**Hand-over after the visit: mildew robot for tabletop strawberries**

The customer is a young company that sells mildew treatment to strawberry growers by the night. They need a driverless robot that straddles one tabletop row and bathes the plants in UV-C light from above and from both sides. The first machines must be with growers before next season, and after that they expect 40 a year.

Rows are 1.5 m apart. Posts stand along each row's centre line, and foliage fills a width of 850 mm up to a height of 1,500 mm. Firm ground lies from 450 to 750 mm either side of the centre. The machine may be 2.6 m long, 2.2 m high and 1.8 m wide, even while manoeuvring, and may weigh 350 kg. It changes rows in a 3 m headland and must clear hoses and stones 90 mm high.

The leaves need 150 J/m² at 0.3 m/s. A charge from the customer's 48 V docks has to last 5 hours, at an average draw of 1,160 W. Between rows it should reach 1.3 m/s. It has to climb 1 in 5 and hold there without power. Each corner must carry 2,500 N when a wheel lands hard. Nights are wet and muddy, so the electrics need IP54.

People walk these tunnels. Lamps and drives must shut off when somebody comes near, to performance level d of ISO 13849, and the machine must stop within 0.8 m from top speed. No lamp glass may reach the fruit. Two people must be able to push a dead machine clear.

It sells at a middle price: cost matters, but a lost night costs the customer more. Our maker has a general fabrication and machine shop, with foundries, moulders, extruders, printers, rubber converters and electronics assemblers within reach.

The designer's answer:

**What the row leaves free**

The posts rule out any tie between the two sides below the plants, so everything joins over the top. The firm strips suggest a 1,200 mm track: a 156 mm tyre then runs from about 520 to 680 mm off centre. The worst loads are 2,500 N up at one corner and a wheel's peak thrust. At 150 N·m and 195 mm radius, that thrust is 770 N.

**An arch with no axle**

Side thrust at the ground bends the crown with a lever of 1.9 m. Each end of the arch is therefore a 60 × 80 × 4 tube rib with a 60 × 40 × 3 brace welded inside it, 120 mm deep together. 770 N × 1,907 mm × 69 mm / 2.19 million mm⁴ gives 46 MPa, where welded 6061-T6 yields at 105; fatigue at the welds has still to be worked out. The rib alone would see about 75 MPa and be 3.7 times as flexible, so the wheels would splay further under side thrust. Rails and channels join the two ends. All of it is 6061-T6, welded in a jig, with threads tapped after welding.

Two 40 mm square stubs, 150 mm apart in height, carry each wheel module. The corner load acts 130 mm beyond their root, so it pulls and pushes them with 2,500 × 130 / 150 = 2.2 kN. A 10 mm doubler and a cap in the rib's foot lead that into the tube's side walls.

**Changing rows in 3 m**

Fixed wheels that skid round are simpler. At 350 kg each wheel bears 858 N; with friction of 0.8 and 760 mm lengthwise from wheel to middle, skidding needs about 2,090 N·m. Rated thrust gives 308 N × 0.6 m × 4 = 739 N·m, and the ground would be torn up. So all four wheels steer through ±180° and drive. The robot can crab sideways or turn within a circle of about 2.6 m.

Each leg swings on a 212 mm radius about its steering axis. The battery boxes end 34 mm short of that circle, which sets their length against the 1,520 mm wheelbase.

**Steering torque and bearings**

The steering axis passes through the wheel's centre, so only tyre scrub resists: 0.8 × 858 N × about 0.06 m = 41 N·m at a standstill. A 0.48 N·m motor through a 60:1 planetary reducer gives 27 N·m continuously and 90 N·m at peak. Turning at rest uses the peak for a second or two. Two opposed taper rollers carry the shaft. With their pressure centres about 52 mm apart, 770 N at the ground loads them with 8 to 9 kN, against catalogue static ratings above 40 kN.

**Wheel drive above the mud**

At 350 kg, 1 in 5 needs 673 N, plus about 270 N of rolling resistance in mud. That is 46 N·m a wheel. A 1.6 N·m motor, a 2:1 belt and a 21:1 gearbox give 1.6 × 42 × 0.9 = 60 N·m, and 1.46 m/s.

A motor in line with the gearbox would need no belt, but with its brake and encoder it is 139 mm long and would stick out beside the leg at hub height. I put it across the top of the tyre, with the belt inside a milled leg. The leg's foot then stays 103 mm above the ground. The 70 mm gearbox sits inside a C45 spindle, and 80 mm bore taper rollers run outside it. Two dowels on a 57 mm circle take its 143 N·m reaction, 2.5 kN each; the screws only clamp.

**Twenty tubes round the plants**

Tubes laid lengthwise keep every leaf under light for 0.9 m of travel; tubes 894 mm long can't follow the arch crosswise. Twenty 30 W tubes emit about 240 W of UV-C over 2.2 m² of tunnel. I expect just over half to pass sleeves and guard: 56 W/m² × 0.9 m / 0.3 m/s = 168 J/m². Bright aluminium lies behind the tubes. Shatterproof sleeves hold broken glass, and a stainless wire guard keeps canes off.

Rubber flaps narrow the open ends, and polycarbonate hoods catch light that leaves them. The flaps stand 790 mm apart and brush the outer 30 mm of a full row on each side.

**Energy low in the walls**

One pack on the crown would shorten the cables but put its weight almost 2 m up. Two 48 V, 70 Ah packs of 24 kg stand low in the walls instead. Their 6.7 kWh lasts 5.8 hours at 1,160 W: lamps 660, driving 340, computers and sensors 100, coils and brakes 60.

**People near the light**

Two 270° safety scanners on opposite corners see all four sides. They, the stop buttons and the charging plug act through a safety relay that cuts lamps, drives and brake current. The spring brakes then give 4 × 63 / 0.195 = 1,290 N. At 350 kg that stops the robot in 0.29 m, plus 0.29 m for 0.2 s of response.

**Forty a year, and soon**

Forty machines don't repay castings or moulds, and tooling would delay the first ones. Skins, boxes and brackets are laser cut and folded 5052. Arms and legs are milled, and shafts and hubs turned. The steering shaft is 42CrMo4, and the wheel flange 7075-T6 for its spline. The battery lids are vacuum formed over a simple tool; scanner bases and camera brackets are printed. Motors, gearboxes, bearings, wheels, packs, lamps and all controls but the main board are bought.

**Cables past a turning leg**

One power and one CAN cable reach each corner through a conduit, with two more leads at the scanners' corners. Motor, encoder and brake share a single 11 mm cable that hangs in a free loop from the module to the leg. Slip rings would allow endless turning, but half a turn either way is enough. Software alone sets that limit, and a multi-turn encoder keeps count without power.

**Build and service**

The frame is welded, drilled and coated first; battery boxes and ballasts follow. Each corner is built on the bench, slid onto its stubs, shimmed and held by two M10 bolts, so a damaged one comes off whole. Reflectors, lamps and guards go in next, then skins, flaps, hoods and cameras, and last the packs and the scanners. Each half of the guard unhooks after four screws.

**Check against the brief**

- **Row:** met. The guards leave 952 mm of width and 1,826 mm of height; only rubber touches foliage, and the tyres stay on the firm strips, as long as the robot keeps within about 40 mm of the row's centre: at 1,500 mm up, the guards already lean inward. How well it steers is to be tested.
- **Size:** length and height met, width to be tested. It is 2,330 mm long and 1,965 mm high. It is 1,579 mm wide over the scanners and 1,624 mm over the swinging legs; how far their cable loops bow out, and the scanners once they hang lower, is to be tested.
- **Headland:** the 2.6 m turning circle fits. The scanner fields reach 1,200 mm ahead, but only 670 mm is left once the robot has cleared a row. Where a wall closes the headland it needs shorter fields at creep speed, to be tested.
- **Ground clearance:** 103 mm under the leg's foot with the tyres unloaded. They may flatten by 13 mm at most, to be tested.
- **Mass:** first estimated at 280 kg. The drawn pieces and cables add up to nearer 320 kg, still inside 350. To be weighed.
- **Corner load:** to be tested through the whole path from tyre to rib.
- **Speed:** met on the level, 1.46 m/s. Descents steeper than the limit under Stopping need the cap given there.
- **Slope:** to be tested. By calculation, four wheels can climb it and hold on it. There is no suspension, and with one wheel off the ground the rated thrust falls to 924 N against 943 N needed, so the motors must then exceed their rating briefly.
- **Dose:** 168 J/m² expected with new tubes, to be measured. Tubes that have lost a ninth of their output no longer give 150, and must be changed earlier.
- **Running time, draw and 48 V supply:** met on the power budget with new packs, with 0.8 hours in reserve. Packs that have lost a seventh of their capacity no longer last 5 hours. They must be replaced before then, which adds to the customer's running cost.
- **IP54:** to be tested on boxes, legs and steering modules. The walls drain, so their ballasts, lamp relays and terminals are sealed units; the backs of display, buttons and charge socket have to be tested there.
- **Stopping:** 0.58 m calculated on the level, to be tested. Down 1 in 5 only 617 N of braking is left, without counting rolling resistance, and the robot can gain 0.39 m/s in the 0.2 s before the brakes bite. From 1.46 m/s it then takes about 1.3 m: missed there. Before release it must be held to 0.7 m/s on reaching and descending anything steeper than 1 in 20, by the safety relay with a safety-rated slope sensor. That gives 1.09² / (2 × 617 / 350) + 0.2 × 0.9 = 0.52 m down 1 in 5; down 1 in 20, with 1,119 N of braking left, full speed gives 1.56² / (2 × 1,119 / 350) + 0.2 × 1.51 = 0.68 m. With one wheel off the ground, three brakes give 968 N and these two become 0.89 and 0.84 m: missed, so both the cap and the slope from which it applies must be set lower. Braking on slopes must be measured.
- **Performance level d:** the relay is rated for it; the whole chain has to be validated. In the row, the scanner field needs a notch for the table post, whose shadow can hide a person for 200 mm of travel. The scanners look out about 580 mm above the ground, so somebody lying down can be missed. Before release both must be hung low enough to find a person on the ground. How they then clear stones, swinging legs and cable loops, and see past the wheels within 1,800 mm of width, has to be worked out. The model still has the scanners at their old height, and it lacks the slope sensor and the speed cap given under Stopping.
- **Glass:** sleeves and guard are in place, to be proved by breaking lamps.
- **Pushing a dead machine:** about 220 N expected on firm ground, once all four brake levers are turned up. To be tested.
- **First deliveries:** no long-lead tooling, but bought parts still need dates.
- **Cost:** not costed. Bought parts and shop hours must be priced before release.

design.py (build123d, millimetres) builds the pieces and their assembly, and ends with product, the parts list, where each made piece names the folder of its shop programs. Its other words: bodies: what moves as one, the first standing still; joins: how the copies of a body hold; joints: a tree, each at 0 in the pose drawn; couples: gears, screws, belts and cables; rolls: how it runs on the floor; cables: drawn only; order: each copy with the way it comes from, and how far; show: about six seconds of the product at work; along: threaded on before the wire is fixed; yearly: how many are made in a year; spec: the ratings, loads, sizes and flows of such a product; drives: what moves each axis. Part 1 of 5:

FILE: design.py
"""Row-straddling UV-C robot for tabletop strawberries: a lamp arch on four steered and driven wheels."""

from functools import cache
from math import acos, atan2, cos, degrees, hypot, pi, radians, sin, sqrt, tan

from build123d import *


# ---- Axes. X is travel, the near side (-Y) has the display, the front (+X) has the near scanner.
WHEELBASE, TRACK, AXLE = 1520, 1200, 195

# ---- Arch. A depth is measured inward from the outside of the skin, "out" the other way.
ARCH_X, ARCH_Y, SILL = 622, 610, 560
SPRING, SHOULDER, ARCH_R, FLANK_ANGLE = 1466, 194, 300, 45
CROWN_Y, TOP = ARCH_Y - ARCH_R - SHOULDER, SPRING + SHOULDER + ARCH_R
FLANK = SHOULDER / sin(radians(FLANK_ANGLE))
SKIN, CROWN_LAP, CROWN_BED = 2, 28, 0.5
TUBE_DEEP, TUBE_WIDE, TUBE_WALL = 60, 40, 5  # side rail
END_X, RIB_WIDE, RIB_WALL = 620, 80, 4
RIB_X, BAY_X = END_X - RIB_WIDE / 2, END_X - RIB_WIDE
MID_DEPTH, LINING = SKIN + TUBE_DEEP / 2, SKIN + TUBE_DEEP
BRACE_WIDE, BRACE_WALL, BRACE_FOOT, BRACE_DEPTH = 40, 3, 880, LINING + TUBE_DEEP / 2  # second hoop inside each rib, behind the flaps
TIERS = (580, 730)
DOUBLER, DOUBLER_KNEE, DOUBLER_TOP, DOUBLER_TIP = 10, 760, 790, 20  # plate between a rib and its two stubs, behind the steering cover
RIB_CAP, RIB_CAP_PLAY, RIB_DRAIN = 6, 0.3, 8  # closes a rib's foot
STUB, STUB_WALL, STUB_LENGTH, STUB_BOLT, CROSS_HOLE = 40, 4, 65, 51, 10.5
SLEEVE_D, SLEEVE_LENGTH = 18, STUB - STUB_WALL  # takes the cross bolt's clamp off the stub's walls
SHIM = (28, STUB, 1.5)  # on each side of a stub in its fork
STUB_X, STUB_Y = END_X + DOUBLER, ARCH_Y - SKIN - STUB / 2
STRINGER_FLANGE, STRINGER_WALL, STRINGER_GAUGE = 25, 4, 14
STRINGERS = ((0, -460), (0, -13), (45, 25), (45, 260), (90, 16))  # facet and distance along it
ROW_X = (-516, -172, 172, 516)
EDGE_X, EDGE_SCREWS = 596, ((0, -669), (0, -350), (0, -33), (45, 48), (45, 247))
SILL_SCREWS = [(side * x, TIERS[0] + z) for side in (-1, 1) for x, z in ((141, -8), (476, -11), (476, 11), (502, -11), (502, 11), (531, 0), (561, 0))]
CAP_FOOT, CAP_SCREWS = 1440, ((0, -10), (45, 10), (45, 264), (90, 10))
OPENING_Y, OPENING_KNEE, OPENING_TOP = ARCH_Y - LINING, 1464, 1835
LINK_X, LOOM_X, STOP_X, WAY_D = 300, 410, 495, 22  # cable ways in the stringers
RAIL_WAYS, RAIL_WAY_D, RIB_WAY_D, BUSH_ROOM = (-420, -385, -350, -315, -280), 25, 12, 1.5
BOX_BOLTS, BOLT_WAY_D = (-460, -160, 160, 460), 18

# ---- Hatches and fittings of the walls: centre height, height, half the spacing of the locks
HATCH, PANEL = (812, 374, 136), (1180, 250, 71)
HATCH_WIDTH, HATCH_CHAMFER, HATCH_PROUD, LOCK_X = 676, 42, 20, 280
DRIP_Z, DRIP_X = 1318, (-312, 0, 312)
DISPLAY_X, DISPLAY, DISPLAY_BACK, DISPLAY_SCREWS = 68, (222, 180), (196, 150), (208, 164)
BUTTONS, SELECTOR, PANEL_HOLE = [(212, 45 * (k - 1.5)) for k in range(4)], (251, 0), 22.3
PANEL_SPARE = (83, 105)  # a spare fixing point over the display, closed by a screw
ANTENNA, ANTENNA_PITCH = (-380, 1134), 100
SOCKET, SWITCH, SWITCH_PITCH = (-389, 916), (-385, 719), 48
ELBOW, ELBOW_RISE, ELBOW_R, CONDUIT_OUT, CONDUIT_Z, CONDUIT_R = (474, 664), 22, 30, 58, 616, 45
STOP_Y, STOP_Z, STOP_BOX, STOP_SCREWS = ARCH_Y - MID_DEPTH, 1112, (58, 64), ((-20, -24), (20, 24))
CAMERA_FOOT, CAMERA_X, CAMERA_SCREWS, CAMERA_WAY = 1890, 124, ((-11, 1945), (11, 1945)), 1922
RIB_WAYS = ((-STOP_Y, STOP_Z), (STOP_Y, STOP_Z), (0, CAMERA_WAY))

# ---- Shields and flaps
SHIELD, SHIELD_R, SHIELD_AXIS, SHIELD_HEM, SHIELD_END = 2, 546, 1339, 1012, 1165
SHIELD_ANGLES, SHIELD_SCREW = (45, 90, 135), 22
FLAP, FLAP_Y, FLAP_HEM, FLAP_BACK = 2, 395, 875, RIB_WIDE - BRACE_WIDE
STRIP_DEPTH, STRIP_WIDE, STRIP_END = 80, 20, 85  # the clamp strip of a side flap ends this far along the flank
FLAP_SCREWS = [*[(0, z - SPRING) for z in (900, 1050, 1300, 1420)], (22.5, 0), (45, 0), (45, STRIP_END - 10)]
MOUTH_FOOT, MOUTH_X, MOUTH_SCREWS, SHIELD_TAB_SCREWS = 738, 603, (792, 1410), (1050, 1290)

# ---- Lamp tunnel
REFLECTOR, REFLECTOR_X, CHORD = 1, BAY_X - 5, 176
CHORD_DEPTH = ARCH_R - (ARCH_R - LINING) * cos(radians(FLANK_ANGLE / 2))
WALL_LAMPS = [(0, 940 + 115 * k - SPRING, LINING) for k in range(5)]
SHOULDER_LAMPS = [(22.5, 0, CHORD_DEPTH), (45, 75, LINING), (45, 200, LINING), (67.5, 0, CHORD_DEPTH)]
CROWN_LAMP = (90, CROWN_Y - 55, LINING)
TUBE_D, TUBE_LENGTH, PIN_PITCH = 26, 894, 12.7  # T8 tube with G13 caps
HOLDER_X, HOLDER_HOLE, LAMP_LIFT, HOLDER_LUG, HOLDER_FOOT, HOLDER_STEM, LAMP_PLUG = 455, 18.5, 24, 27, 4, 5, (16, 16)
GUARD_POST, GUARD_FOOT, GUARD_TOP, GUARD_R = 65, 905, CROWN_Y - 18, 3
HOOP_WIDE, HOOP_THICK, HOOK_WIDE, HOOK_SLIDE, WIRE_D, WIRE_PITCH = 20, 3, 7, 17, 3, 50
GUARD_DEPTH = LINING + REFLECTOR + GUARD_POST + HOOP_THICK  # of the hoops' inner faces
GUARD_CHORD = ARCH_R - (ARCH_R - GUARD_DEPTH) * cos(radians(FLANK_ANGLE / 2))
GUARD_RUNS = ((0, 1175 - SPRING, GUARD_DEPTH, 11), (22.5, 0, GUARD_CHORD, 3), (45, FLANK / 2, GUARD_DEPTH, 5), (67.5, 0, GUARD_CHORD, 3), (90, CROWN_Y - WIRE_PITCH, GUARD_DEPTH, 2))
GUARD_WIRES = [(facet, middle + WIRE_PITCH * (k - (count - 1) / 2), depth) for facet, middle, depth, count in GUARD_RUNS for k in range(count)]
TRAY_WIDTH, TRAY, TRAY_DEPTH = 420, 4, 56
BALLASTS, BALLAST_PITCH = [665 + 58 * k for k in range(5)], 350
RELAY, TERMINALS, RELAY_PITCH = (-120, 955), (0, 955), 76

# ---- Battery boxes
BOX_X, BOX_FOOT, BOX_R, BOX_SHEET = 514, 180, 70, 3
BOX_Z, BOX_BACK = (BOX_FOOT + SILL) / 2, LINING - BOX_SHEET
WINDOW = (924, 326)
LID, LID_R, LID_PROUD, LID_WALL, LID_DRAFT, LID_BRIM, LID_GAP = (988, 338), 52, 85, 3, 4, 9, 7
LID_SCREWS, LID_SEAT = [(x, z) for x in (-478, 478) for z in (-95, 95)], 35
LID_HOLE, DRAIN_D = 8.5, 12  # the lid's holes let it grow when warm; drain in the box's floor
POST_D, POST_LENGTH, POST_THREAD = 16, BOX_BACK + LID_SEAT - LID_WALL, 16
PACK, PACK_X, PACK_PLAY, PACK_PAD = (570, 264, 125), 165, 0.5, 4
SHELF, SHELF_LIP, SHELF_STOP = 3, 12, 22  # thickness, and how far lip and end stops rise beside the pack
PACK_Z, PACK_BOSS = BOX_Z + SHELF / 2, (-PACK[0] / 2 - 10, 60, PACK[2] - 17)  # the middle of the face that takes its plug
PACK_PLUG = (26, 86, 24)
STRAP_X, STRAP, STRAP_WIDTH, STRAP_SCREW = (-10, 340), 2, 40, 150
PLATE, PLATE_X, PLATE_SCREWS = (330, 316, 5), -295, [(x, z) for x in (-140, 20) for z in (-20, 146)]
# centre on the plate and spacing of the two screws
COMPUTER, ROUTER, CONVERTER = (-65, -95, 176), (102, -100, 106), (100, 125, 106)
FUSES, CONTACTORS, SAFETY = (-95, 75, 116), ((-120, 8, 68), (-36, 8, 68)), (98, -30, 106)
PRECHARGE, CHARGE_RELAY = (3, 47, 48), (3, 80, 48)
BOARD, BOARD_AT, BOARD_HOLES, BOARD_LIFT = (120, 80, 1.6), (98, 35), (110, 70), 8
PLUGS = {"lamp relay": (-26, 32), "far coils": (-2, 32), "buttons": (30, 32), "safety relay": (-38, -32), "contactors": (-17, -32),
         "CAN": (6, -32), "supply": (40, -32)}  # on the main board

# ---- Steering module: origin on the floor under its axis, X away from the arch
BACK_X, NOSE_X, STEER_Y = -50, 117, 105
DECK, FLOOR, BRACKET, BRACKET_R, BRACKET_TOP = 556, 12, 5, 7, 750
GUSSET_TOP, GUSSET_FOOT = -15, 52
COVER, COVER_R, COVER_TOP, COVER_BROW, COVER_SLOPE = 2, 3, 805, 780, 16
COVER_SCREWS, NOSE_SCREW_Z, GLAND_Y, GLAND_Z, GLAND_D = ((-55, 705), (55, 705)), 605, 28, 583, 20  # M20 x 1.5 glands
GLAND_RETURN = 115  # the gland plate's ends are folded back this far under the cover, and lap the bracket's cheeks
CONDUIT_Y = ARCH_Y + CONDUIT_OUT - TRACK / 2
BLOCK_Z, BLOCK_HEIGHT, BLOCK_WEB, BLOCK_EAR, BLOCK_REACH = sum(TIERS) / 2, 196, 14, 6.5, 47
FORK_GAP, FORK_BOLT = STUB + 2 * SHIM[2], WHEELBASE / 2 + BACK_X - STUB_X - STUB_BOLT  # the cross bolt's distance from the block's back
WING = (180, 36)  # the block's two cross bars reach out to the bracket's cheeks
BLOCK_SCREWS = [(y, z - BLOCK_Z) for y in (-80, 80) for z in TIERS]
ARM_TOP, ARM_WIDTH, ARM_DEEP, ARM_TIP, ARM_TAPER, ARM_ROOF = 520, 90, 60, -61, 12, 12
FLANGE_D, FLANGE_TOP, FLANGE_CIRCLE, PILOT_D = 72, 528, 56, 30
SHAFT_DOWEL = (16, 8)  # length, and depth in the arm, where its hole is blind so that it can't drop out
HOUSING_D, BARREL_D, HOUSING_CIRCLE, HOUSING_ANGLES = 104, 80, 92, (45, 90, 135, 225, 270, 315)
SKIRT_Z, CAP_Z, HOUSING_Z, HOUSING_TOP = 524, 529, 539, 629
# bore, outside, width, and width of the cup: taper rollers 32007 and 32006 to ISO 355
STEER_BEARING, UPPER_BEARING, STEER_SEAL = (35, 62, 18, 14), (30, 55, 17, 13), (42, 55, 7)
LOWER_Z, UPPER_Z, LOCKNUT_Z, SHAFT_TOP, SENSOR_Z = 541, 583, 612, 624, 606
LOWER_TOP, TARGET_Z = LOWER_Z + STEER_BEARING[2], UPPER_Z + UPPER_BEARING[2]
CUP_Z, CUP_ABUTMENT = LOWER_TOP - STEER_BEARING[3], 59  # least bore at the 32007 cup's front face, which clears its cage
TARGET_D, TARGET_KEY, SENSOR_D, SPACER_D, SPACER_BORE = 52, (5, 12), 12, UPPER_BEARING[1] - 0.1, 50  # key to DIN 6885
STEER_NUT, STEER_LOCK = (30, 45, 7), (38, 49, 1.25, 5, 3)  # KM6; MB6 by ring, outside, thickness, and its slot's width and depth
SHAFT_FOOT, SHAFT_STEP, SHAFT_SOCKET, SHAFT_BORE = ARM_TOP - 3, LOWER_TOP + 12, SHAFT_TOP - 30, 19
SHAFT_PLUG = (22, 5)  # DIN 443 cup plug in the shaft's foot
SHAFT_RELIEF = (UPPER_BEARING[0] - 2.4, LOCKNUT_Z - 4, LOCKNUT_Z - 1)  # diameter and heights, under M30 x 1.5
REDUCER_PILOT, REDUCER_CIRCLE, REDUCER_LENGTH = 50, 70, 74  # 60 mm frame
MODULE, REDUCER_SPLINE, GEARBOX_SPLINE = 1.25, (18, 13), (22, 16)  # DIN 5480, by size and teeth
MOUNT, MOUNT_X, MOUNT_SCREWS, CONTROLLER_Z, CONTROLLER_SCREWS = 4, 60, ((82, -40), (82, 40)), 702, (73, 113)
CONTROLLER, PORT_OUT, PLUG_LENGTH = (83, 100, 27), 14, 18
POWER_PORT, SIGNAL_PORT = (16, 36), (12, 10)  # thread, and height over the controller's middle, on both of its sides
LEG_SOCKET, LEG_PLUG = (16, 4), (24, 26)  # thread and flange; diameter and length
SCANNER, SCANNER_TURN, SCANNER_FOOT, SCANNER_DECK, SCANNER_ROOF = (225, -115), -45, 530, 558, 616
SCANNER_ARM, SCANNER_ARM_SCREWS, SCANNER_LEDGE = 8, ((0, -84), (95, -84)), ((-88, -25), (-88, 25))
SCANNER_SIDE, SCANNER_POST, SCANNER_UNDER = 48, ((-59, -20), (-59, 20)), ((-59, 0), (42, 0))
SCANNER_SCREWS, SCANNER_SPARES = (-20, 14), (-86, -52)  # along the base's sides; the outer side has two spare fixing points, closed by screws

# ---- Drive module: origin at the wheel's centre, Y up, Z along the axle toward the leg
LEG_IN, LEG_THICK, LEG_FLOOR, LEG_WALL, LEG_COVER = 86, 32, 8, 18, 3
GASKET, GASKET_GAP = 1.5, 1.25  # as cut and as squeezed
LEG_OUT, LEG_TOP, LEG_BACK, LEG_FOOT_R, LEG_ELBOW, LEG_KNEE = LEG_IN + LEG_THICK, ARM_TOP - AXLE, -173, 92, 223, 155
LEG_EDGE, LEG_COUNTERBORE = 10, (15, 12)
ARM_SCREWS, ARM_DOWELS = [(x, y) for x in (-16, 16) for y in (281, 308)], ((-34, 288), (34, 288))
MOTOR, MOTOR_PILOT, MOTOR_CIRCLE, MOTOR_SHAFT, BELT_TAKE_UP = (-112, 275), 50, 65, 14, 3  # IEC B14 size 56 face
MOTOR_BOX, MOTOR_BOX_WALL, MOTOR_BOX_LENGTH, TIES, MOTOR_GLAND = (120, 100), 3, 145, (98, 78), (-18, -34)
BOX_SPIGOT, SPIGOT_PLAY, SPIGOT_R, LID_RIM, REBATE = 4, 0.3, 3, 3, 5  # the box stands on a spigot at each end; the leg's is left by a rebate of this width
SPIGOT = tuple(size - 2 * (MOTOR_BOX_WALL + SPIGOT_PLAY) for size in MOTOR_BOX)
MOTOR_END, BRAKE_D, BRAKE_END, BRAKE_DISC = -22, 72, -38, (56, -28, -25)
MOTOR_BOX_END, MOTOR_LID, TIE_LENGTH = LEG_IN + BOX_SPIGOT - GASKET_GAP - MOTOR_BOX_LENGTH, 3, 160
MOTOR_LID_Z = MOTOR_BOX_END - GASKET_GAP - MOTOR_LID
RELEASE_X, RELEASE_D, RELEASE_BOSS, RELEASE_HOLE = -36, 8, 14, 20  # the brake's hand release, behind the motor's axis
LEVER_HUB, LEVER_ARM, LEVER_Z = (18, 12), (45, 10, 6), MOTOR_LID_Z - 2.5  # on the release shaft, outside the lid
BELT_PITCH, BELT_WIDTH, PULLEY_Z, TEETH = 5, 15, 99, (24, 48)  # 775-5M-15
PULLEY_BORE, END_WASHER = 14, (22, 3.5)  # length of the keyed bore; washer on the shaft's end
SHAFT_END = PULLEY_Z + PULLEY_BORE - 0.5
HUB_BEARING, HUB_SEAL = (80, 110, 20, 16), (90, 110, 8)  # taper roller 32916
HUB_NUT, HUB_LOCK = (80, 105, 15), (95, 112, 1.75, 10, 3.5)  # KM16 and MB16
INNER_Z, OUTER_Z, SPINDLE_TIP, SPINDLE_WALL, SPINDLE_D, SPINDLE_CIRCLE = 6, 42, -12, 8, 130, 108
SPINDLE_TOP, SPINDLE_RELIEF = LEG_IN + 4, (HUB_BEARING[0] - 3, INNER_Z - 1, INNER_Z + 3)  # relief behind M80 x 2
GEARBOX_D, GEARBOX_PILOT, GEARBOX_CIRCLE, GEARBOX_NOSE = 70, 45, 60, (68, 16)  # the nose's diameter, and where it ends
GEARBOX_DOWELS, GEARBOX_DOWEL = (57, (90, 270)), (16, 9)  # circle and angles; length, and depth in the gearbox
HUB_FACE, HUB_END, HUB_D, HUB_SPIGOT, HUB_CIRCLE = -22, 74, 144, 120, 131
DISC_Z, DISC, WHEEL_CIRCLE, WHEEL_PILOT = -38, 4, 100, 60  # rim with four holes on 100
BOSS_Z, SPIGOT_Z, PLUG = DISC_Z - 12, HUB_FACE + 8, (32, 5)
O_GROOVE = (HUB_SPIGOT - 3.2, HUB_FACE + 2.5, HUB_FACE + 5.2)  # for a 2 mm O-ring to ISO 3601
KEY = {MOTOR_SHAFT: 5, UPPER_BEARING[0]: TARGET_KEY[0]}  # DIN 6885 sections, by shaft
TYRE_WIDTH, LUGS, LUG_HEIGHT, BEAD_D, RIM_D, RIM_WIDTH = 156, 15, 13, 203, 228, 144  # 8 inch rim

TIGHT, HUB_TIGHT = 0.02, 0.08  # interference of a bearing ring that turns: on a ground steel shaft, and in the aluminium hub, which grows when warm
PLUG_TIGHT = 0.15  # a DIN 443 cup plug is made this much over its bore
FLOAT = 1  # between a gearbox's shoulder and the splined bore that it drives
PITCH = {3: 0.5, 4: 0.7, 5: 0.8, 6: 1, 8: 1.25, 10: 1.5}
CLEAR = {3: 3.4, 4: 4.5, 5: 5.5, 6: 6.6, 8: 9, 10: 11}
CLINCH_HOLE = {4: 5.4, 6: 8.7}
UP, DOWN = (Align.CENTER, Align.CENTER, Align.MIN), (Align.CENTER, Align.CENTER, Align.MAX)
FLIP, HALF_TURN = Rot(180, 0, 0), Rot(0, 0, 180)
BOTH = [Location(), HALF_TURN]  # near and far wall, or front and rear end


# ---------------------------------------------------------------- places

def arch(facet, along=0, depth=0, x=0):
    """A place on the near half of the arch, Z outward. facet: 0 is the wall, 45 the flank, 90 the crown."""
    y, z = (ARCH_R - ARCH_Y, SPRING) if facet <= FLANK_ANGLE else (-CROWN_Y, SPRING + SHOULDER)
    return Pos(x, y, z) * Rot(90 - facet, 0, 0) * Pos(0, along, ARCH_R - depth)


def wall(x, z, out=0):
    """A place on the near wall, Y up and Z outward."""
    return arch(0, z - SPRING, -out, x)


def end(y, z, out=0):
    """A place on the front face of the front rib, Y up and Z forward."""
    return Plane.YZ.location * Pos(y, z, END_X + out)


def across(y, z, x):
    """A place on a plane square to X, with Z along X."""
    return Plane.YZ.location * Pos(y, z, x)


def polar(d, angles, z=0):
    return [Pos(d / 2 * cos(radians(a)), d / 2 * sin(radians(a)), z) for a in angles]


def ring(d, count, z=0, start=45):
    return polar(d, [start + 360 * k / count for k in range(count)], z)


def grid(size, z=0):
    return [Pos(a * size[0] / 2, b * size[1] / 2, z) for a in (-1, 1) for b in (-1, 1)]


def spots(points, z=0):
    return [Pos(x, y, z) for x, y in points]


def ears(item, z=0):
    """The two screws of an item given as centre and spacing."""
    return [Pos(item[0] + side * item[2] / 2, item[1], z) for side in (-1, 1)]


def mirrored(points):
    """A half outline completed about the Y axis."""
    return [*points, *[(-x, y) for x, y in reversed(points)]]


def arch_line(depth, foot):
    """Corners of the arch at that depth, seen from the end."""
    reach = (ARCH_R - depth) * tan(radians(FLANK_ANGLE / 2))
    return mirrored([(ARCH_Y - depth, foot), (ARCH_Y - depth, SPRING + reach), (CROWN_Y + reach, TOP - depth)])


def opening_line(inset, foot):
    """Corners of the tunnel's mouth, moved inward by inset, from that height on one flank to the same on the other."""
    diagonal = OPENING_Y + OPENING_KNEE - inset * sqrt(2)
    return mirrored([(diagonal - foot, foot), (diagonal - OPENING_TOP + inset, OPENING_TOP - inset)])


def octagon(width, height, corner):
    return mirrored([(width / 2 - corner, -height / 2), (width / 2, corner - height / 2), (width / 2, height / 2 - corner), (width / 2 - corner, height / 2)])


def on_shield(angle, r):
    return r * cos(radians(angle)), SHIELD_AXIS + r * sin(radians(angle))


def seen(facet, along, depth):
    """A place on the far half of the arch, seen from the front end."""
    point = arch(facet, along, depth).position
    return -point.Y, point.Z


def cap_screws():
    return [(side * y, z) for y, z in (seen(*s, MID_DEPTH) for s in CAP_SCREWS) for side in (-1, 1)]


def flap_screws():
    return [seen(*s, STRIP_DEPTH) for s in FLAP_SCREWS]


def locks(hatch):
    return grid((2 * LOCK_X, 2 * hatch[2]))


def bracket_screws():
    return [on_shield(a, SHIELD_R - SHIELD - SHIELD_SCREW) for a in SHIELD_ANGLES]


# ---------------------------------------------------------------- features

def holes(places, d, depth):
    with Locations(*places):
        Cylinder(d / 2, depth, align=DOWN, mode=Mode.SUBTRACT)


def blind(places, d, depth):
    """Drilled holes that end in the point of a 140 degree drill."""
    holes(places, d, depth)
    with Locations(*[p * Pos(0, 0, -depth) for p in places]):
        Cone(0, d / 2, d / 2 * tan(radians(20)), align=DOWN, mode=Mode.SUBTRACT)


def tapped(places, d, depth):
    """Blind threads, drilled three pitches deeper."""
    blind(places, d - PITCH[d], depth + 3 * PITCH[d])
    holes(places, d, depth)


def sunk(places, d, depth):
    """Holes for ISO 10642 screws."""
    with Locations(*places):
        CounterSinkHole(CLEAR[d] / 2, 1.12 * d, depth, 90)


def plate(points, thick, on=Location(), round_off=0, mode=Mode.ADD):
    """An outline extruded along Z of its place."""
    with BuildSketch(Plane(on)) as outline:
        area = sum(a[0] * b[1] - a[1] * b[0] for a, b in zip(points, [*points[1:], points[0]]))
        Polygon(*(points if area > 0 else points[::-1]), align=None)
        if round_off:
            fillet(outline.vertices(), round_off)
    extrude(outline.sketch, thick, mode=mode)


def pad(width, height, thick, on=Location(), r=0, mode=Mode.ADD):
    """A rectangle about its place, extruded along Z."""
    with BuildSketch(Plane(on)) as outline:
        RectangleRounded(width, height, r) if r else Rectangle(width, height)
    extrude(outline.sketch, thick, mode=mode)


def rod(d, z0, z1, on=Location(), mode=Mode.ADD):
    with Locations(on * Pos(0, 0, min(z0, z1))):
        Cylinder(d / 2, abs(z1 - z0), align=UP, mode=mode)


def hexagon(flats, z0, z1, on=Location(), mode=Mode.ADD):
    with BuildSketch(Plane(on * Pos(0, 0, z0))) as outline:
        RegularPolygon(flats / 2, 6, major_radius=False)
    extrude(outline.sketch, z1 - z0, mode=mode)


def turned(*points, mode=Mode.ADD):
    """A section revolved about Z. Each point is diameter and height, and may add a chamfer."""
    corners = [Vector(p[0] / 2, p[1]) for p in points]
    outline = []
    for k, (p, here) in enumerate(zip(points, corners)):
        beside = (corners[k - 1], corners[(k + 1) % len(corners)])
        outline += [here + (other - here).normalized() * p[2] for other in beside] if len(p) > 2 else [here]
    with BuildSketch(Plane.XZ) as section:
        Polygon(*outline, align=None)
    revolve(section.sketch, Axis.Z, mode=mode)


def fold(root, width, thick, r, angle):
    """A bend from root (X along the bend, Y out of the edge, the sheet above Z = 0). Gives the place of the next flat."""
    pivot = thick + r if angle > 0 else -r
    with BuildSketch(Plane(root * Rot(90, 0, 0))) as edge:
        Rectangle(width, thick, align=(Align.CENTER, Align.MIN))
    revolve(edge.sketch, Axis((root * Pos(0, 0, pivot)).position, Plane(root).x_dir * (1 if angle > 0 else -1)), abs(angle))
    return root * Pos(0, 0, pivot) * Rot(angle, 0, 0) * Pos(0, 0, -pivot)


def flat(root, width, length, thick):
    """A flat that runs on from root. Gives the place at its far edge."""
    pad(width, length, thick, root * Pos(0, length / 2))
    return root * Pos(0, length)


def keyed(d, z0, z1, mode=Mode.ADD):
    """A shaft with its DIN 6885 key toward +X, or the bore that takes it."""
    rod(d, z0, z1, mode=mode)
    key = KEY[d]
    ends, high = (0, 0.5 * key - 0.2) if mode == Mode.SUBTRACT else (2, 0.4 * key)
    pad(d / 2 + high, key, z1 - z0 - 2 * ends, Pos((d / 2 + high) / 2, 0, z0 + ends), mode=mode)


def spline_outline(d, teeth, bore):
    """A DIN 5480 spline, as the shaft or as its bore."""
    # its involute flanks are drawn straight
    mean = (d - 1.1 * MODULE) / 2
    tip, root, play = (d / 2, d / 2 - MODULE, 0.02) if bore else (d / 2 - 0.1 * MODULE, d / 2 - 1.1 * MODULE, 0)
    flank = [(r, pi / 2 / teeth + (play - (r - mean) * tan(radians(30))) / mean) for r in (root, tip)]
    tooth = [*[(r, -a) for r, a in flank], *flank[::-1]]
    return [(r * cos(a + 2 * pi * k / teeth), r * sin(a + 2 * pi * k / teeth)) for k in range(teeth) for r, a in tooth]


def splined(spline, z0, z1, mode=Mode.ADD):
    plate(spline_outline(*spline, mode == Mode.SUBTRACT), z1 - z0, Pos(0, 0, z0), mode=mode)


def tab_slot(d, lock, z0, z1):
    """The slot for a tab washer, along a shaft on its +X side; the cutter's centre runs from z0 to z1."""
    width, depth = lock[3:]
    with BuildSketch(Plane.YZ.offset(d / 2 - depth)) as slot:
        with Locations((0, (z0 + z1) / 2)):
            SlotCenterToCenter(abs(z1 - z0), width, rotation=90)
    extrude(slot.sketch, 2 * depth, mode=Mode.SUBTRACT)


def hoop(depth, foot, wide, thick):
    """Rectangular tube, bent to the arch with its middle at that depth."""
    with BuildLine(Plane.YZ) as path:
        FilletPolyline(*arch_line(depth, foot), radius=ARCH_R - depth)
    with BuildSketch(Plane.XY.offset(foot)) as section:
        with Locations((0, ARCH_Y - depth)):
            Rectangle(wide, TUBE_DEEP)
            Rectangle(wide - 2 * thick, TUBE_DEEP - 2 * thick, mode=Mode.SUBTRACT)
    sweep(section.sketch, path.line)


# ---------------------------------------------------------------- frame
# Rib and brace, welded together, are 120 deep over the crown: 0.05 mm of track a newton of side force, and 46 MPa there at a wheel's peak thrust of 770 N.
# At each foot a doubler and a cap lead the stubs' loads into the rib's side walls. That thrust makes 56 MPa at their welds when it is sideways, and 63 with
# the corner's weight; welded 6061-T6 yields at 105. The rated thrust of 308 N makes 22.
# The frame's threads are drilled and tapped after welding, spotted through the skins, caps, strips and reflectors that are clamped on it.

@cache
def make_arch_rib():
    """One hoop of rectangular tube; its +X face is the end of the arch."""
    with BuildPart() as part:
        hoop(MID_DEPTH, SILL, RIB_WIDE, RIB_WALL)
        face, deep = RIB_WIDE / 2, RIB_WALL + 1
        holes([Pos(EDGE_X - RIB_X) * t * arch(*s, SKIN) for t in BOTH for s in EDGE_SCREWS], 4, deep)
        holes([Pos(x - RIB_X) * t * wall(0, z, -SKIN) for t in BOTH for x, z in SILL_SCREWS if x > BAY_X], 5, deep)
        holes([Pos(MOUTH_X - RIB_X) * t * wall(0, z, -LINING) * FLIP for t in BOTH for z in MOUTH_SCREWS + SHIELD_TAB_SCREWS], 4, deep)
        stops = [(side * STOP_Y + y, STOP_Z + z) for side in (-1, 1) for y, z in STOP_SCREWS]
        holes([across(y, z, face) for y, z in (*cap_screws(), *stops, *CAMERA_SCREWS)], 4, deep)
        holes([across(y, z, face) for y, z in RIB_WAYS], RIB_WAY_D, RIB_WIDE)
    return part.part


@cache
def make_arch_brace():
    """Lies in the rib and is stitch welded to it along both edges; its +X face carries the side flaps, and its open ends drain."""
    with BuildPart() as part:
        hoop(BRACE_DEPTH, BRACE_FOOT, BRACE_WIDE, BRACE_WALL)
        holes([across(side * y, z, BRACE_WIDE / 2) for y, z in flap_screws() for side in (-1, 1)], 4, BRACE_WALL + 1)
    return part.part


@cache
def make_side_rail():
    """Y is up and Z outward."""
    with BuildPart() as part:
        with BuildSketch(Plane.YZ):
            Rectangle(TUBE_WIDE, TUBE_DEEP)
            Rectangle(TUBE_WIDE - 2 * TUBE_WALL, TUBE_DEEP - 2 * TUBE_WALL, mode=Mode.SUBTRACT)
        extrude(amount=BAY_X, both=True)
        holes([Pos(x, z - TIERS[0], TUBE_DEEP / 2) for x, z in SILL_SCREWS if abs(x) < BAY_X], 5, TUBE_WALL)
        holes([Pos(x, 0, -TUBE_DEEP / 2) * FLIP for x in ROW_X], 4, TUBE_WALL)
        top = Pos(0, TUBE_WIDE / 2) * Rot(-90, 0, 0)
        holes([Pos(x, 0) * top for x in RAIL_WAYS], RAIL_WAY_D, TUBE_WIDE)
        holes([Pos(x, 0) * top for x in BOX_BOLTS], CLEAR[8], TUBE_WIDE)
        holes([Pos(x, 0) * top for x in BOX_BOLTS], BOLT_WAY_D, TUBE_WALL)
    return part.part


@cache
def make_rib_doubler():
    """As wide as the rib, and welded all round, into its corners; the outer seam is dressed flush for the skin. Y is up and Z forward."""
    with BuildPart() as part:
        plate(mirrored([(TUBE_DEEP / 2, SILL), (TUBE_DEEP / 2, DOUBLER_KNEE), (DOUBLER_TIP / 2, DOUBLER_TOP)]), DOUBLER, round_off=3)
    return part.part


@cache
def make_rib_cap():
    """Welded flush into a rib's foot, it keeps the section square; its hole vents the weld and drains the rib."""
    with BuildPart() as part:
        pad(*[size - 2 * RIB_WALL - RIB_CAP_PLAY for size in (RIB_WIDE, TUBE_DEEP)], RIB_CAP, r=3)
        holes([Pos(0, 0, RIB_CAP)], RIB_DRAIN, RIB_CAP)
    return part.part


@cache
def make_stub():
    """Its cross hole is drilled after welding, from a jig that spans both stubs of a corner."""
    with BuildPart() as part:
        with BuildSketch(Plane.YZ):
            Rectangle(STUB, STUB)
            Rectangle(STUB - 2 * STUB_WALL, STUB - 2 * STUB_WALL, mode=Mode.SUBTRACT)
        extrude(amount=STUB_LENGTH)
        cross = Pos(STUB_BOLT, -STUB / 2) * Rot(90, 0, 0)
        holes([cross], CROSS_HOLE, STUB)
        holes([cross], SLEEVE_D, STUB_WALL)
    return part.part


@cache
def make_stub_sleeve():
    """Bonded flush into one wall of the stub, it stands on the other."""
    d = SLEEVE_D - 0.05
    with BuildPart() as part:
        turned((CROSS_HOLE, 0), (d, 0, 0.3), (d, SLEEVE_LENGTH, 0.3), (CROSS_HOLE, SLEEVE_LENGTH))
    return part.part


@cache
def make_fork_shim():
    """Cut in thicknesses from 0.5 to 2.5, and picked to fill the fork and set the leg upright."""
    with BuildPart() as part:
        pad(*SHIM, r=3)
        holes([Pos(0, 0, SHIM[2])], CLEAR[10], SHIM[2])
    return part.part


@cache
def make_stringer():
    """A channel between skin and reflector; the origin lies midway between its two rows of threads."""
    with BuildPart() as part:
        with BuildSketch(Plane.YZ):
            with Locations((-STRINGER_GAUGE, 0)):
                Rectangle(STRINGER_FLANGE, TUBE_DEEP, align=(Align.MIN, Align.CENTER))
            with Locations((STRINGER_WALL - STRINGER_GAUGE, 0)):
                Rectangle(STRINGER_FLANGE, TUBE_DEEP - 2 * STRINGER_WALL, align=(Align.MIN, Align.CENTER), mode=Mode.SUBTRACT)
        extrude(amount=BAY_X, both=True)
        holes([Pos(x, 0, TUBE_DEEP / 2) for x in ROW_X], 4, TUBE_DEEP)
        holes([Pos(side * x, -STRINGER_GAUGE) * Rot(90, 0, 0) for x in (LINK_X, LOOM_X, STOP_X) for side in (-1, 1)], WAY_D, STRINGER_WALL)
    return part.part


def tray_screws(z):
    return [p for item in ([(0, y, BALLAST_PITCH) for y in BALLASTS] + [(*RELAY, RELAY_PITCH), (*TERMINALS, RELAY_PITCH)]) for p in ears(item, z)]


@cache
def make_ballast_tray():
    foot, head = SILL + TUBE_WIDE, SPRING + STRINGERS[0][1] - STRINGER_GAUGE
    with BuildPart() as part:
        pad(TRAY_WIDTH, head - foot, TRAY, Pos(0, (head + foot) / 2))
        holes(tray_screws(TRAY), 4, TRAY)
    return part.part


# ---------------------------------------------------------------- skin

def skin_screws(depth):
    return [arch(*s, depth, x) for s in STRINGERS[:-1] for x in ROW_X] + [arch(*s, depth, side * EDGE_X) for s in EDGE_SCREWS for side in (-1, 1)]


def skin(fittings):
    with BuildPart() as part:
        with BuildSketch(Plane(wall(0, 0, -SKIN))) as sheet:
            Polygon(*mirrored([(BOX_X, BOX_FOOT), (BOX_X, SILL), (ARCH_X, SILL), (ARCH_X, SPRING)]), align=None)
            fillet(sheet.vertices().group_by(Axis.Y)[0], BOX_R)
            fillet([v for v in sheet.vertices().group_by(Axis.Y)[2] if abs(v.X) < ARCH_X - 1], 8)
            with Locations((0, BOX_Z)):
                RectangleRounded(*WINDOW, 30, mode=Mode.SUBTRACT)
            for z, height, lock in (HATCH, PANEL):
                width, high = HATCH_WIDTH - 56, height - 54
                with Locations((0, z)):
                    Polygon(*octagon(width, high, (width + high) / 2 - LOCK_X - lock + 20), align=None, mode=Mode.SUBTRACT)
        extrude(amount=SKIN)
        root = fold(arch(0, 0, SKIN), 2 * ARCH_X, SKIN, ARCH_R - SKIN, -FLANK_ANGLE)
        root = fold(flat(root, 2 * ARCH_X, FLANK, SKIN), 2 * ARCH_X, SKIN, ARCH_R - SKIN, -FLANK_ANGLE)
        flat(root, 2 * ARCH_X, CROWN_LAP, SKIN)
        holes(skin_screws(0) + [arch(*STRINGERS[-1], 0, x) for x in ROW_X], CLEAR[4], SKIN)
        holes([wall(x, z) for x, z in SILL_SCREWS], CLEAR[5], SKIN)
        holes([wall(0, h[0]) * p for h in (HATCH, PANEL) for p in locks(h)], CLINCH_HOLE[6], SKIN)
        holes([wall(x, DRIP_Z) for x in DRIP_X], CLINCH_HOLE[4], SKIN)
        holes([wall(x, BOX_Z + z) for x, z in LID_SCREWS], 18, SKIN)
        holes([wall(side * ELBOW[0], ELBOW[1]) for side in (-1, 1)], 25.3, SKIN)
        if fittings:
            holes([wall(*ANTENNA) * Pos(0, side * ANTENNA_PITCH / 2) for side in (-1, 1)], CLEAR[4], SKIN)
            holes([wall(*SWITCH) * p for p in ears((0, 0, SWITCH_PITCH))], CLEAR[4], SKIN)
            holes([wall(*ANTENNA), wall(*SWITCH)], 14, SKIN)
            holes([wall(*SOCKET)], 32.3, SKIN)
    return part.part


@cache
def make_near_skin():
    return skin(True)


@cache
def make_far_skin():
    # with the same two hatches as the near wall
    return skin(False)


def crown_screws(z):
    return [Pos(x, side * (CROWN_Y - STRINGERS[-1][1]), z) for x in ROW_X for side in (-1, 1)]


@cache
def make_crown_plate():
    with BuildPart() as part:
        pad(2 * ARCH_X, 2 * CROWN_Y - 4, SKIN, r=3)
        holes(crown_screws(SKIN), CLEAR[4], SKIN)
    return part.part


@cache
def make_crown_seal():
    """The bed of sealant under the crown plate; over each rib it fills the slot between the two skins."""
    gap, fill = 2 * (CROWN_Y - CROWN_LAP), 40
    with BuildPart() as part:
        pad(2 * ARCH_X, 2 * CROWN_Y - 4, CROWN_BED, r=3)
        pad(2 * (ARCH_X - fill), gap, CROWN_BED, mode=Mode.SUBTRACT)
        for side in (-1, 1):
            pad(fill, gap, -SKIN, Pos(side * (ARCH_X - fill / 2), 0))
        holes(crown_screws(CROWN_BED), CLEAR[4], CROWN_BED)
    return part.part


@cache
def make_end_cap():
    with BuildPart() as part:
        with BuildSketch() as sheet:
            Polygon(*arch_line(SKIN + 0.3, CAP_FOOT), align=None)
            fillet([v for v in sheet.vertices() if v.Y > SPRING], ARCH_R - SKIN - 0.3)
            Polygon((OPENING_Y, 0), *opening_line(0, OPENING_KNEE), (-OPENING_Y, 0), align=None, mode=Mode.SUBTRACT)
            fillet([v for v in sheet.vertices() if abs(v.Y - OPENING_TOP) < 1], 100)
        extrude(amount=SKIN)
        holes(spots([*cap_screws(), *CAMERA_SCREWS, *bracket_screws()], SKIN), CLEAR[4], SKIN)
        holes([Pos(0, CAMERA_WAY, SKIN)], RIB_WAY_D + BUSH_ROOM, SKIN)
    return part.part


def pan(hatch):
    """A shallow pan with open corners; its face lies on Z = 0 and its rims reach down to the skin."""
    height, turn = hatch[1], 2 * SKIN
    plate(octagon(HATCH_WIDTH - 2 * turn, height - 2 * turn, HATCH_CHAMFER - turn), SKIN, Pos(0, 0, -SKIN))
    for angle, reach, width in ((0, height, HATCH_WIDTH), (90, HATCH_WIDTH, height), (180, height, HATCH_WIDTH), (270, HATCH_WIDTH, height)):
        root = fold(Rot(0, 0, angle) * Pos(0, reach / 2 - turn, -SKIN), width - 2 * HATCH_CHAMFER, SKIN, SKIN, -90)
        flat(root, width - 2 * HATCH_CHAMFER, HATCH_PROUD - turn - 0.5, SKIN)
    holes(locks(hatch), 10.5, SKIN)


@cache
def make_service_hatch():
    with BuildPart() as part:
        pan(HATCH)
    return part.part


@cache
def make_blank_plate():
    # closes the far wall where the near one has its controls
    with BuildPart() as part:
        pan(PANEL)
    return part.part


@cache
def make_control_plate():
    with BuildPart() as part:
        pan(PANEL)
        pad(DISPLAY_BACK[0] + 1, DISPLAY_BACK[1] + 1, -SKIN, Pos(DISPLAY_X, 0), 3, Mode.SUBTRACT)
        holes([Pos(DISPLAY_X, 0) * p for p in grid(DISPLAY_SCREWS)], CLEAR[4], SKIN)
        holes(spots([*BUTTONS, SELECTOR]), PANEL_HOLE, SKIN)
        holes(spots([PANEL_SPARE]), CLINCH_HOLE[4], SKIN)
    return part.part


@cache
def make_drip_rail():
    width = 2 * DRIP_X[-1] + 20
    with BuildPart() as part:
        root = flat(Pos(0, 8) * HALF_TURN, width, 16, SKIN)
        flat(fold(root, width, SKIN, SKIN, 90), width, HATCH_PROUD - 2, SKIN)
        holes([Pos(x, 0, SKIN) for x in DRIP_X], CLEAR[4], SKIN)
    return part.part


@cache
def make_switch_visor():
    """A rain roof, held behind the main switch."""
    thick = 1.5
    with BuildPart() as part:
        root = flat(Pos(0, -30), 60, 66, thick)
        flat(fold(root, 60, thick, thick, 70), 90, 22, thick)
        holes(ears((0, 0, SWITCH_PITCH), thick), CLEAR[4], thick)
        holes([Pos(0, 0, thick)], 14, thick)
    return part.part


@cache
def make_camera_bracket():
    """Y is up and Z forward; the origin is at its heel."""
    with BuildPart() as part:
        side = Plane.ZY.offset(-25).location
        plate([(0, 0), (146, 0), (146, 12), (42, 12), (18, 58), (12, 68), (0, 68)], 50, side, 2)
        pad(38, 60, 40, Pos(0, 42, 8), 3, Mode.SUBTRACT)
        pad(7, 12, CAMERA_X - 20, Pos(0, 10, 8), 2, Mode.SUBTRACT)
        holes([Pos(y, z - CAMERA_FOOT, 8) for y, z in CAMERA_SCREWS], CLEAR[4], 8)
        holes([Pos(0, CAMERA_WAY - CAMERA_FOOT, 8)], RIB_WAY_D + BUSH_ROOM, 8)
        sunk([Pos(x, 0, CAMERA_X) * Rot(90, 0, 0) for x in (-14, 14)], 4, 12)
    return part.part


# ---------------------------------------------------------------- shields and flaps

@cache
def make_shield():
    """A translucent hood; its two tabs reach into the tunnel's mouth."""
    start, leg, tab = ARCH_X + 0.5, SHIELD_AXIS - SHIELD_HEM, MOUTH_X - 12
    with BuildPart() as part:
        outline = [(tab, 0), (SHIELD_END, 0), (SHIELD_END, leg), (start, leg), (start, leg - 25), (tab, leg - 25)]
        for y in (SHIELD - SHIELD_R, SHIELD_R):
            plate(outline, SHIELD, Pos(0, y, SHIELD_HEM) * Rot(90, 0, 0))
        fold(Pos((start + SHIELD_END) / 2, SHIELD - SHIELD_R, SHIELD_AXIS) * Rot(90, 0, 0), SHIELD_END - start, SHIELD, SHIELD_R - SHIELD, -180)
        holes([Pos(MOUTH_X, side * SHIELD_R, z) * Rot(-90 * side, 0, 0) for side in (-1, 1) for z in SHIELD_TAB_SCREWS], CLEAR[5], SHIELD)
        holes([Pos(ARCH_X + SHIELD_SCREW, *on_shield(a, SHIELD_R + 1)) * Rot(a - 90, 0, 0) for a in SHIELD_ANGLES], CLEAR[5], SHIELD + 2)
    return part.part


@cache
def make_shield_bracket():
    """The origin is at its screw in the end cap, and Y points to the shield."""
    width = 20
    with BuildPart() as part:
        root = flat(Pos(0, -9), width, 9 + SHIELD_SCREW - 2 * SKIN - 0.1, SKIN)
        root = fold(root, width, SKIN, SKIN, 90)
        flat(root, width, SHIELD_SCREW + 6, SKIN)
        holes([Pos(0, 0, SKIN)], CLEAR[4], SKIN)
        holes([root * Pos(0, SHIELD_SCREW - 2 * SKIN, SKIN)], CLINCH_HOLE[4], SKIN)
    return part.part


@cache
def make_mouth_strip():
    """Lines the inside of a rib, under the shield's tab. Y is up."""
    with BuildPart() as part:
        pad(2 * (END_X - MOUTH_X), CAP_FOOT - MOUTH_FOOT, SKIN, Pos(0, (CAP_FOOT + MOUTH_FOOT) / 2), 3)
        holes([Pos(0, z, SKIN) for z in MOUTH_SCREWS + SHIELD_TAB_SCREWS], CLEAR[4], SKIN)
    return part.part


@cache
def make_side_flap():
    """Its outer edge follows the brace round the shoulder and up the flank, behind the end cap."""
    depth = STRIP_DEPTH - STRIP_WIDE / 2 - 3
    edge, knee = arch_line(depth, FLAP_HEM)[1]
    with BuildPart() as part:
        with BuildSketch() as sheet:
            Polygon((FLAP_Y, FLAP_HEM), (edge, FLAP_HEM), (edge, knee), (FLAP_Y, knee + edge - FLAP_Y), align=None)
            fillet([v for v in sheet.vertices() if abs(v.Y - knee) > 1], 3)
            fillet([v for v in sheet.vertices() if abs(v.Y - knee) < 1], ARCH_R - depth)
        extrude(amount=FLAP)
        holes(spots(flap_screws(), FLAP), CLEAR[4], FLAP)
    return part.part


@cache
def make_flap_strip():
    """Clamps a side flap from its hem to its tip."""
    with BuildPart() as part:
        with BuildSketch():
            with BuildLine() as line:
                FilletPolyline(*arch_line(STRIP_DEPTH, BRACE_FOOT)[:2], seen(FLANK_ANGLE, STRIP_END, STRIP_DEPTH), radius=ARCH_R - STRIP_DEPTH)
            trace(line.edges(), STRIP_WIDE)
        extrude(amount=SKIN, dir=(0, 0, 1))
        holes(spots(flap_screws(), SKIN), CLEAR[4], SKIN)
    return part.part


def head_band(inner, outer, foot, thick):
    """A band that follows the top of the tunnel's mouth, between two insets."""
    with BuildSketch() as band:
        Polygon(*opening_line(outer, foot), *opening_line(inner, foot)[::-1], align=None)
        fillet([v for v in band.vertices() if v.Y > foot + 1], 120)
    extrude(band.sketch, thick)


@cache
def make_head_flap():
    with BuildPart() as part:
        head_band(45, -56, 1570, FLAP)
        holes(spots(bracket_screws(), FLAP), CLEAR[4], FLAP)
    return part.part


@cache
def make_head_strip():
    with BuildPart() as part:
        head_band(-14, -56, 1590, SKIN)
        holes(spots(bracket_screws(), SKIN), CLINCH_HOLE[4], SKIN)
    return part.part


# ---------------------------------------------------------------- lamp tunnel

def holders(lamps, sheet=0, x=HOLDER_X):
    return [arch(facet, along, depth + sheet, side * x) for facet, along, depth in lamps for side in (-1, 1)]


def holder_holes(lamps, frame=Location()):
    """For each lamp holder, a way for its stem and a seat for its screw's clinch nut."""
    for x, d in ((HOLDER_X, HOLDER_HOLE), (HOLDER_X + HOLDER_LUG, CLINCH_HOLE[4])):
        holes([frame * p for p in holders(lamps, -1, x)], d, REFLECTOR + 2)


def wall_reflector_screws(depth):
    return [arch(*s, depth, x) for s in ((0, TIERS[0] - SPRING), *STRINGERS[:2]) for x in ROW_X]

@cache
def make_wall_reflector():
    with BuildPart() as part:
        pad(2 * REFLECTOR_X, SPRING - SILL - 1, REFLECTOR, wall(0, (SPRING + SILL + 1) / 2, -LINING - REFLECTOR), 3)
        holes(wall_reflector_screws(LINING), CLEAR[4], REFLECTOR)
        holder_holes(WALL_LAMPS)
    return part.part


@cache
def make_shoulder_reflector():
    width, r = 2 * REFLECTOR_X, 3
    setback = (r + REFLECTOR) * tan(radians(FLANK_ANGLE / 4))
    with BuildPart() as part:
        middle = arch(45, FLANK / 2, LINING + REFLECTOR)
        pad(width, FLANK - 2 * setback, REFLECTOR, middle)
        for turn in BOTH:
            flat(fold(middle * turn * Pos(0, FLANK / 2 - setback), width, REFLECTOR, r, -FLANK_ANGLE / 2), width, CHORD, REFLECTOR)
        holes([arch(*s, LINING, x) for s in STRINGERS[2:4] for x in ROW_X], CLEAR[4], REFLECTOR)
        holder_holes(SHOULDER_LAMPS)
    return part.part


@cache
def make_crown_reflector():
    with BuildPart() as part:
        pad(2 * REFLECTOR_X, 2 * CROWN_Y, REFLECTOR, r=3)
        holes(crown_screws(REFLECTOR), CLEAR[4], REFLECTOR)
        for turn in BOTH:
            holder_holes([CROWN_LAMP], turn * Pos(0, 0, LINING + REFLECTOR - TOP))
    return part.part


@cache
def make_guard_hoop():
    """Half a hoop, with a corner over each fold of the reflectors. It hooks sideways on four studs, and one screw at its foot locks it."""
    angle = FLANK_ANGLE / 2
    setback, chord = GUARD_R * tan(radians(angle / 2)), 2 * (ARCH_R - GUARD_DEPTH) * sin(radians(angle))
    with BuildPart() as part:
        root = flat(arch(0, GUARD_FOOT - SPRING, GUARD_DEPTH), HOOP_WIDE, SPRING - GUARD_FOOT - setback, HOOP_THICK)
        for length in (chord - setback, FLANK - setback, chord - setback, GUARD_TOP):
            root = flat(fold(root, HOOP_WIDE, HOOP_THICK, GUARD_R, -angle), HOOP_WIDE, length - setback, HOOP_THICK)
        holes([arch(*STRINGERS[0], GUARD_DEPTH - HOOP_THICK)], CLEAR[5], HOOP_THICK)
        with BuildSketch(*[Plane(arch(*s, GUARD_DEPTH)) for s in STRINGERS[1:]]):
            with Locations((HOOP_WIDE / 2, 0)):
                SlotCenterToCenter(HOOP_WIDE, HOOK_WIDE)
        extrude(amount=HOOP_THICK, mode=Mode.SUBTRACT)
    return part.part


@cache
def make_guard_wire():
    with BuildPart() as part:
        Cylinder(WIRE_D / 2, 2 * ROW_X[-1] + HOOP_WIDE, rotation=(0, 90, 0))
    return part.part


# ---------------------------------------------------------------- battery boxes

def strap_screws():
    return [(x, side * STRAP_SCREW) for x in STRAP_X for side in (-1, 1)]


@cache
def make_battery_box():
    """The back and the top of a box that is open toward +Z; Y is up."""
    t, r, half, width = BOX_SHEET, 4, SILL - BOX_Z, 2 * (BOX_X - BOX_SHEET - 0.2)
    with BuildPart() as part:
        with BuildSketch() as back:
            Polygon(*mirrored([(BOX_X, -half), (BOX_X, half - r - t)]), align=None)
            fillet(back.vertices().group_by(Axis.Y)[0], BOX_R)
        extrude(amount=t)
        flat(fold(Pos(0, half - r - t), width, t, r, 90), width, TUBE_DEEP - r - t, t)
        top = Pos(0, half, TUBE_DEEP / 2) * Rot(-90, 0, 0)
        holes([Pos(x, 0) * top for x in RAIL_WAYS], RAIL_WAY_D + 1, t)
        holes([Pos(x, 0) * top for x in BOX_BOLTS], CLEAR[8], t)
        holes(spots(LID_SCREWS, t), CLEAR[6], t)
        holes(spots(strap_screws(), t), CLINCH_HOLE[6], t)
        holes([Pos(PLATE_X + x, z, t) for x, z in PLATE_SCREWS], CLEAR[5], t)
    return part.part


@cache
def make_box_band():
    """The floor and the ends of a battery box, welded to its back."""
    t, half, width = BOX_SHEET, SILL - BOX_Z, TUBE_DEEP - BOX_SHEET
    with BuildPart() as part:
        floor = Pos(0, -half, t + width / 2) * Rot(-90, 0, 0)
        pad(2 * (BOX_X - BOX_R), width, t, floor)
        for side in (-1, 1):
            flat(fold(floor * Rot(0, 0, 90 * side) * Pos(0, BOX_X - BOX_R), width, t, BOX_R - t, 90), width, 2 * half - BOX_R, t)
        holes([floor * Pos(PLATE_X, 0, t)], DRAIN_D, t)
    return part.part


@cache
def make_pack_shelf():
    """Stitch welded to the box's back along Y = 0, from below and clear of the straps. The pack stands on it, behind a lip and between two end stops."""
    t, half, depth = SHELF, PACK[0] / 2 + PACK_PLAY, PACK[2] + PACK_PLAY
    with BuildPart() as part:
        middle = Pos(0, (t - depth) / 2, -t)
        pad(2 * (half - t), depth - t, t, middle)
        flat(fold(middle * HALF_TURN * Pos(0, (depth - t) / 2), 2 * (half - t), t, t, 90), 2 * (half - t), SHELF_LIP - t, t)
        for side in (-1, 1):
            flat(fold(middle * Rot(0, 0, 90 * side) * Pos(0, half - t), depth - t, t, t, 90), depth - t, SHELF_STOP - t, t)
    return part.part


@cache
def make_lid_post():
    with BuildPart() as part:
        turned((0, 0), (POST_D, 0, 0.5), (POST_D, POST_LENGTH, 0.5), (0, POST_LENGTH))
        tapped([Pos(0, 0, POST_LENGTH), FLIP], 6, POST_THREAD)
    return part.part


def sharp(solid, edge):
    one, other = [face.normal_at(edge @ 0.5) for face in solid.faces() if any(edge.is_same(e) for e in face.edges())]
    return one.dot(other) < 0.99


@cache
def lid_form(inset):
    """The outside of the lid as a solid, or with an inset the room within it."""
    with BuildPart() as form:
        with BuildSketch():
            RectangleRounded(LID[0] - 2 * inset, LID[1] - 2 * inset, LID_R - inset)
        extrude(amount=LID_PROUD - inset, taper=LID_DRAFT)
        fillet(form.edges().group_by(Axis.Z)[-1], 22 - inset)
        for x, z in LID_SCREWS:
            with BuildPart(mode=Mode.PRIVATE) as scoop:
                with BuildSketch(Plane.XY.offset(LID_SEAT - inset)):
                    with Locations((x * 1.05, z)):
                        SlotCenterToCenter(abs(x) * 0.1, 30 + 2 * inset)
                extrude(amount=LID_PROUD, taper=-2 * LID_DRAFT)
                fillet(scoop.edges().group_by(Axis.Z)[0], 4 + inset)
            add(scoop.part, mode=Mode.SUBTRACT)
        fillet([edge for edge in form.edges() if not edge.is_closed and sharp(form.part, edge) and edge.center().Z > 1], 6 - inset)
    return form.part


@cache
def make_battery_lid():
    with BuildPart() as part:
        add(lid_form(0))
        pad(LID[0] + 2 * LID_BRIM, LID[1] + 2 * LID_BRIM, LID_WALL, Pos(0, 0, LID_GAP), LID_R + LID_BRIM)
        split(bisect_by=Plane.XY.offset(LID_GAP))
        add(lid_form(LID_WALL), mode=Mode.SUBTRACT)
        holes(spots(LID_SCREWS, LID_SEAT + 1), LID_HOLE, LID_WALL + 2)
    return part.part


@cache
def make_pack_strap():
    """Goes round pack and shelf, and is screwed on from the lid's side."""
    t, width, foot, half, high = STRAP, STRAP_WIDTH, STRAP_SCREW + 9, (PACK[1] + SHELF) / 2 + PACK_PLAY, PACK[2] + PACK_PAD
    with BuildPart() as part:
        top = Pos(0, 0, high)
        pad(width, 2 * (half - t), t, top)
        for turn in BOTH:
            root = flat(fold(turn * top * Pos(0, half - t), width, t, t, -90), width, high - 3 * t, t)
            flat(fold(root, width, t, t, 90), width, foot - half - 2 * t, t)
        holes([Pos(0, side * STRAP_SCREW, t) for side in (-1, 1)], CLEAR[6], t)
    return part.part


@cache
def make_electronics_plate():
    t = PLATE[2]
    with BuildPart() as part:
        pad(*PLATE, r=28)
        holes([p for item in (COMPUTER, ROUTER, CONVERTER, FUSES, *CONTACTORS, PRECHARGE, SAFETY, CHARGE_RELAY) for p in ears(item, t)], 4, t)
        holes([Pos(*BOARD_AT) * p for p in grid(BOARD_HOLES, t)], 3, t)
        holes(spots(PLATE_SCREWS, t), 5, t)
    return part.part


@cache
def make_main_board():
    with BuildPart() as part:
        pad(*BOARD, r=3)
        holes(grid(BOARD_HOLES, BOARD[2]), 3.2, BOARD[2])
    return part.part


# ---------------------------------------------------------------- steering module

@cache
def make_corner_block():
    """A fork for two stubs, which end clear of its web. Its back lies on Z = 0, X runs up the wall and Y outward."""
    middle, tier, outside = STUB_Y - TRACK / 2, (TIERS[1] - TIERS[0]) / 2, FORK_GAP + 2 * BLOCK_EAR
    waist = outside - 2 * middle
    with BuildPart() as part:
        with BuildSketch() as web:
            Rectangle(BLOCK_HEIGHT, waist)
            with GridLocations(BLOCK_HEIGHT - WING[1], 0, 2, 1):
                RectangleRounded(WING[1], WING[0], 6)
            fillet([v for v in web.vertices() if abs(abs(v.Y) - waist / 2) < 0.01 and abs(v.X) < tier], 9)
        extrude(amount=BLOCK_WEB)
        with BuildSketch():
            with Locations((0, middle)):
                with GridLocations(2 * tier, FORK_GAP + BLOCK_EAR, 2, 2):
                    Rectangle(BLOCK_HEIGHT - 2 * tier, BLOCK_EAR)
        extrude(amount=BLOCK_REACH)
        holes([Pos(z, y, BLOCK_WEB) for y, z in BLOCK_SCREWS], 8, BLOCK_WEB)
        holes([Pos(side * tier, middle + outside / 2, FORK_BOLT) * Rot(-90, 0, 0) for side in (-1, 1)], CROSS_HOLE, outside)
    return part.part


@cache
def make_steering_back():
    turn, height = BRACKET + BRACKET_R, BRACKET_TOP - DECK
    with BuildPart() as part:
        middle = across(0, DECK + height / 2, BACK_X)
        pad(2 * (STEER_Y - turn), height, BRACKET, middle)
        for side in (-1, 1):
            root = fold(middle * Rot(0, 0, 90 * side) * Pos(0, STEER_Y - turn), height, BRACKET, BRACKET_R, 90)
            top, foot = side * height / 2, -side * height / 2
            plate([(foot, 0), (top, 0), (top, GUSSET_TOP - BACK_X - turn), (foot, GUSSET_FOOT - BACK_X - turn)], BRACKET, root)
        inside = BACK_X + BRACKET
        holes([across(y, BLOCK_Z + z, inside) for y, z in BLOCK_SCREWS], CLEAR[8], BRACKET)
        holes([across(side * CONDUIT_Y, CONDUIT_Z, inside) for side in (-1, 1)], 25.3, BRACKET)
        holes([across(y, z, inside) for y, z in COVER_SCREWS], CLEAR[4], BRACKET)
    return part.part


@cache
def make_steering_floor():
    back, nose, side, top = BACK_X + BRACKET, NOSE_X - COVER, STEER_Y - BRACKET, DECK + FLOOR
    with BuildPart() as part:
        with BuildSketch(Plane.XY.offset(DECK)) as outline:
            with Locations((back, 0)):
                Rectangle(nose - back, 2 * side, align=(Align.MIN, Align.CENTER))
            fillet(outline.vertices(), BRACKET_R + 1)
            with Locations((back, 0)):
                Rectangle(20, 30, mode=Mode.SUBTRACT)
        extrude(amount=FLOOR)
        holes([Pos(0, 0, top)], BARREL_D + 0.4, FLOOR)
        holes(polar(HOUSING_CIRCLE, HOUSING_ANGLES, top), CLEAR[6], FLOOR)
        holes(spots(MOUNT_SCREWS, top), 5, FLOOR)
        holes(spots(SCANNER_ARM_SCREWS, top), 6, FLOOR)
    return part.part
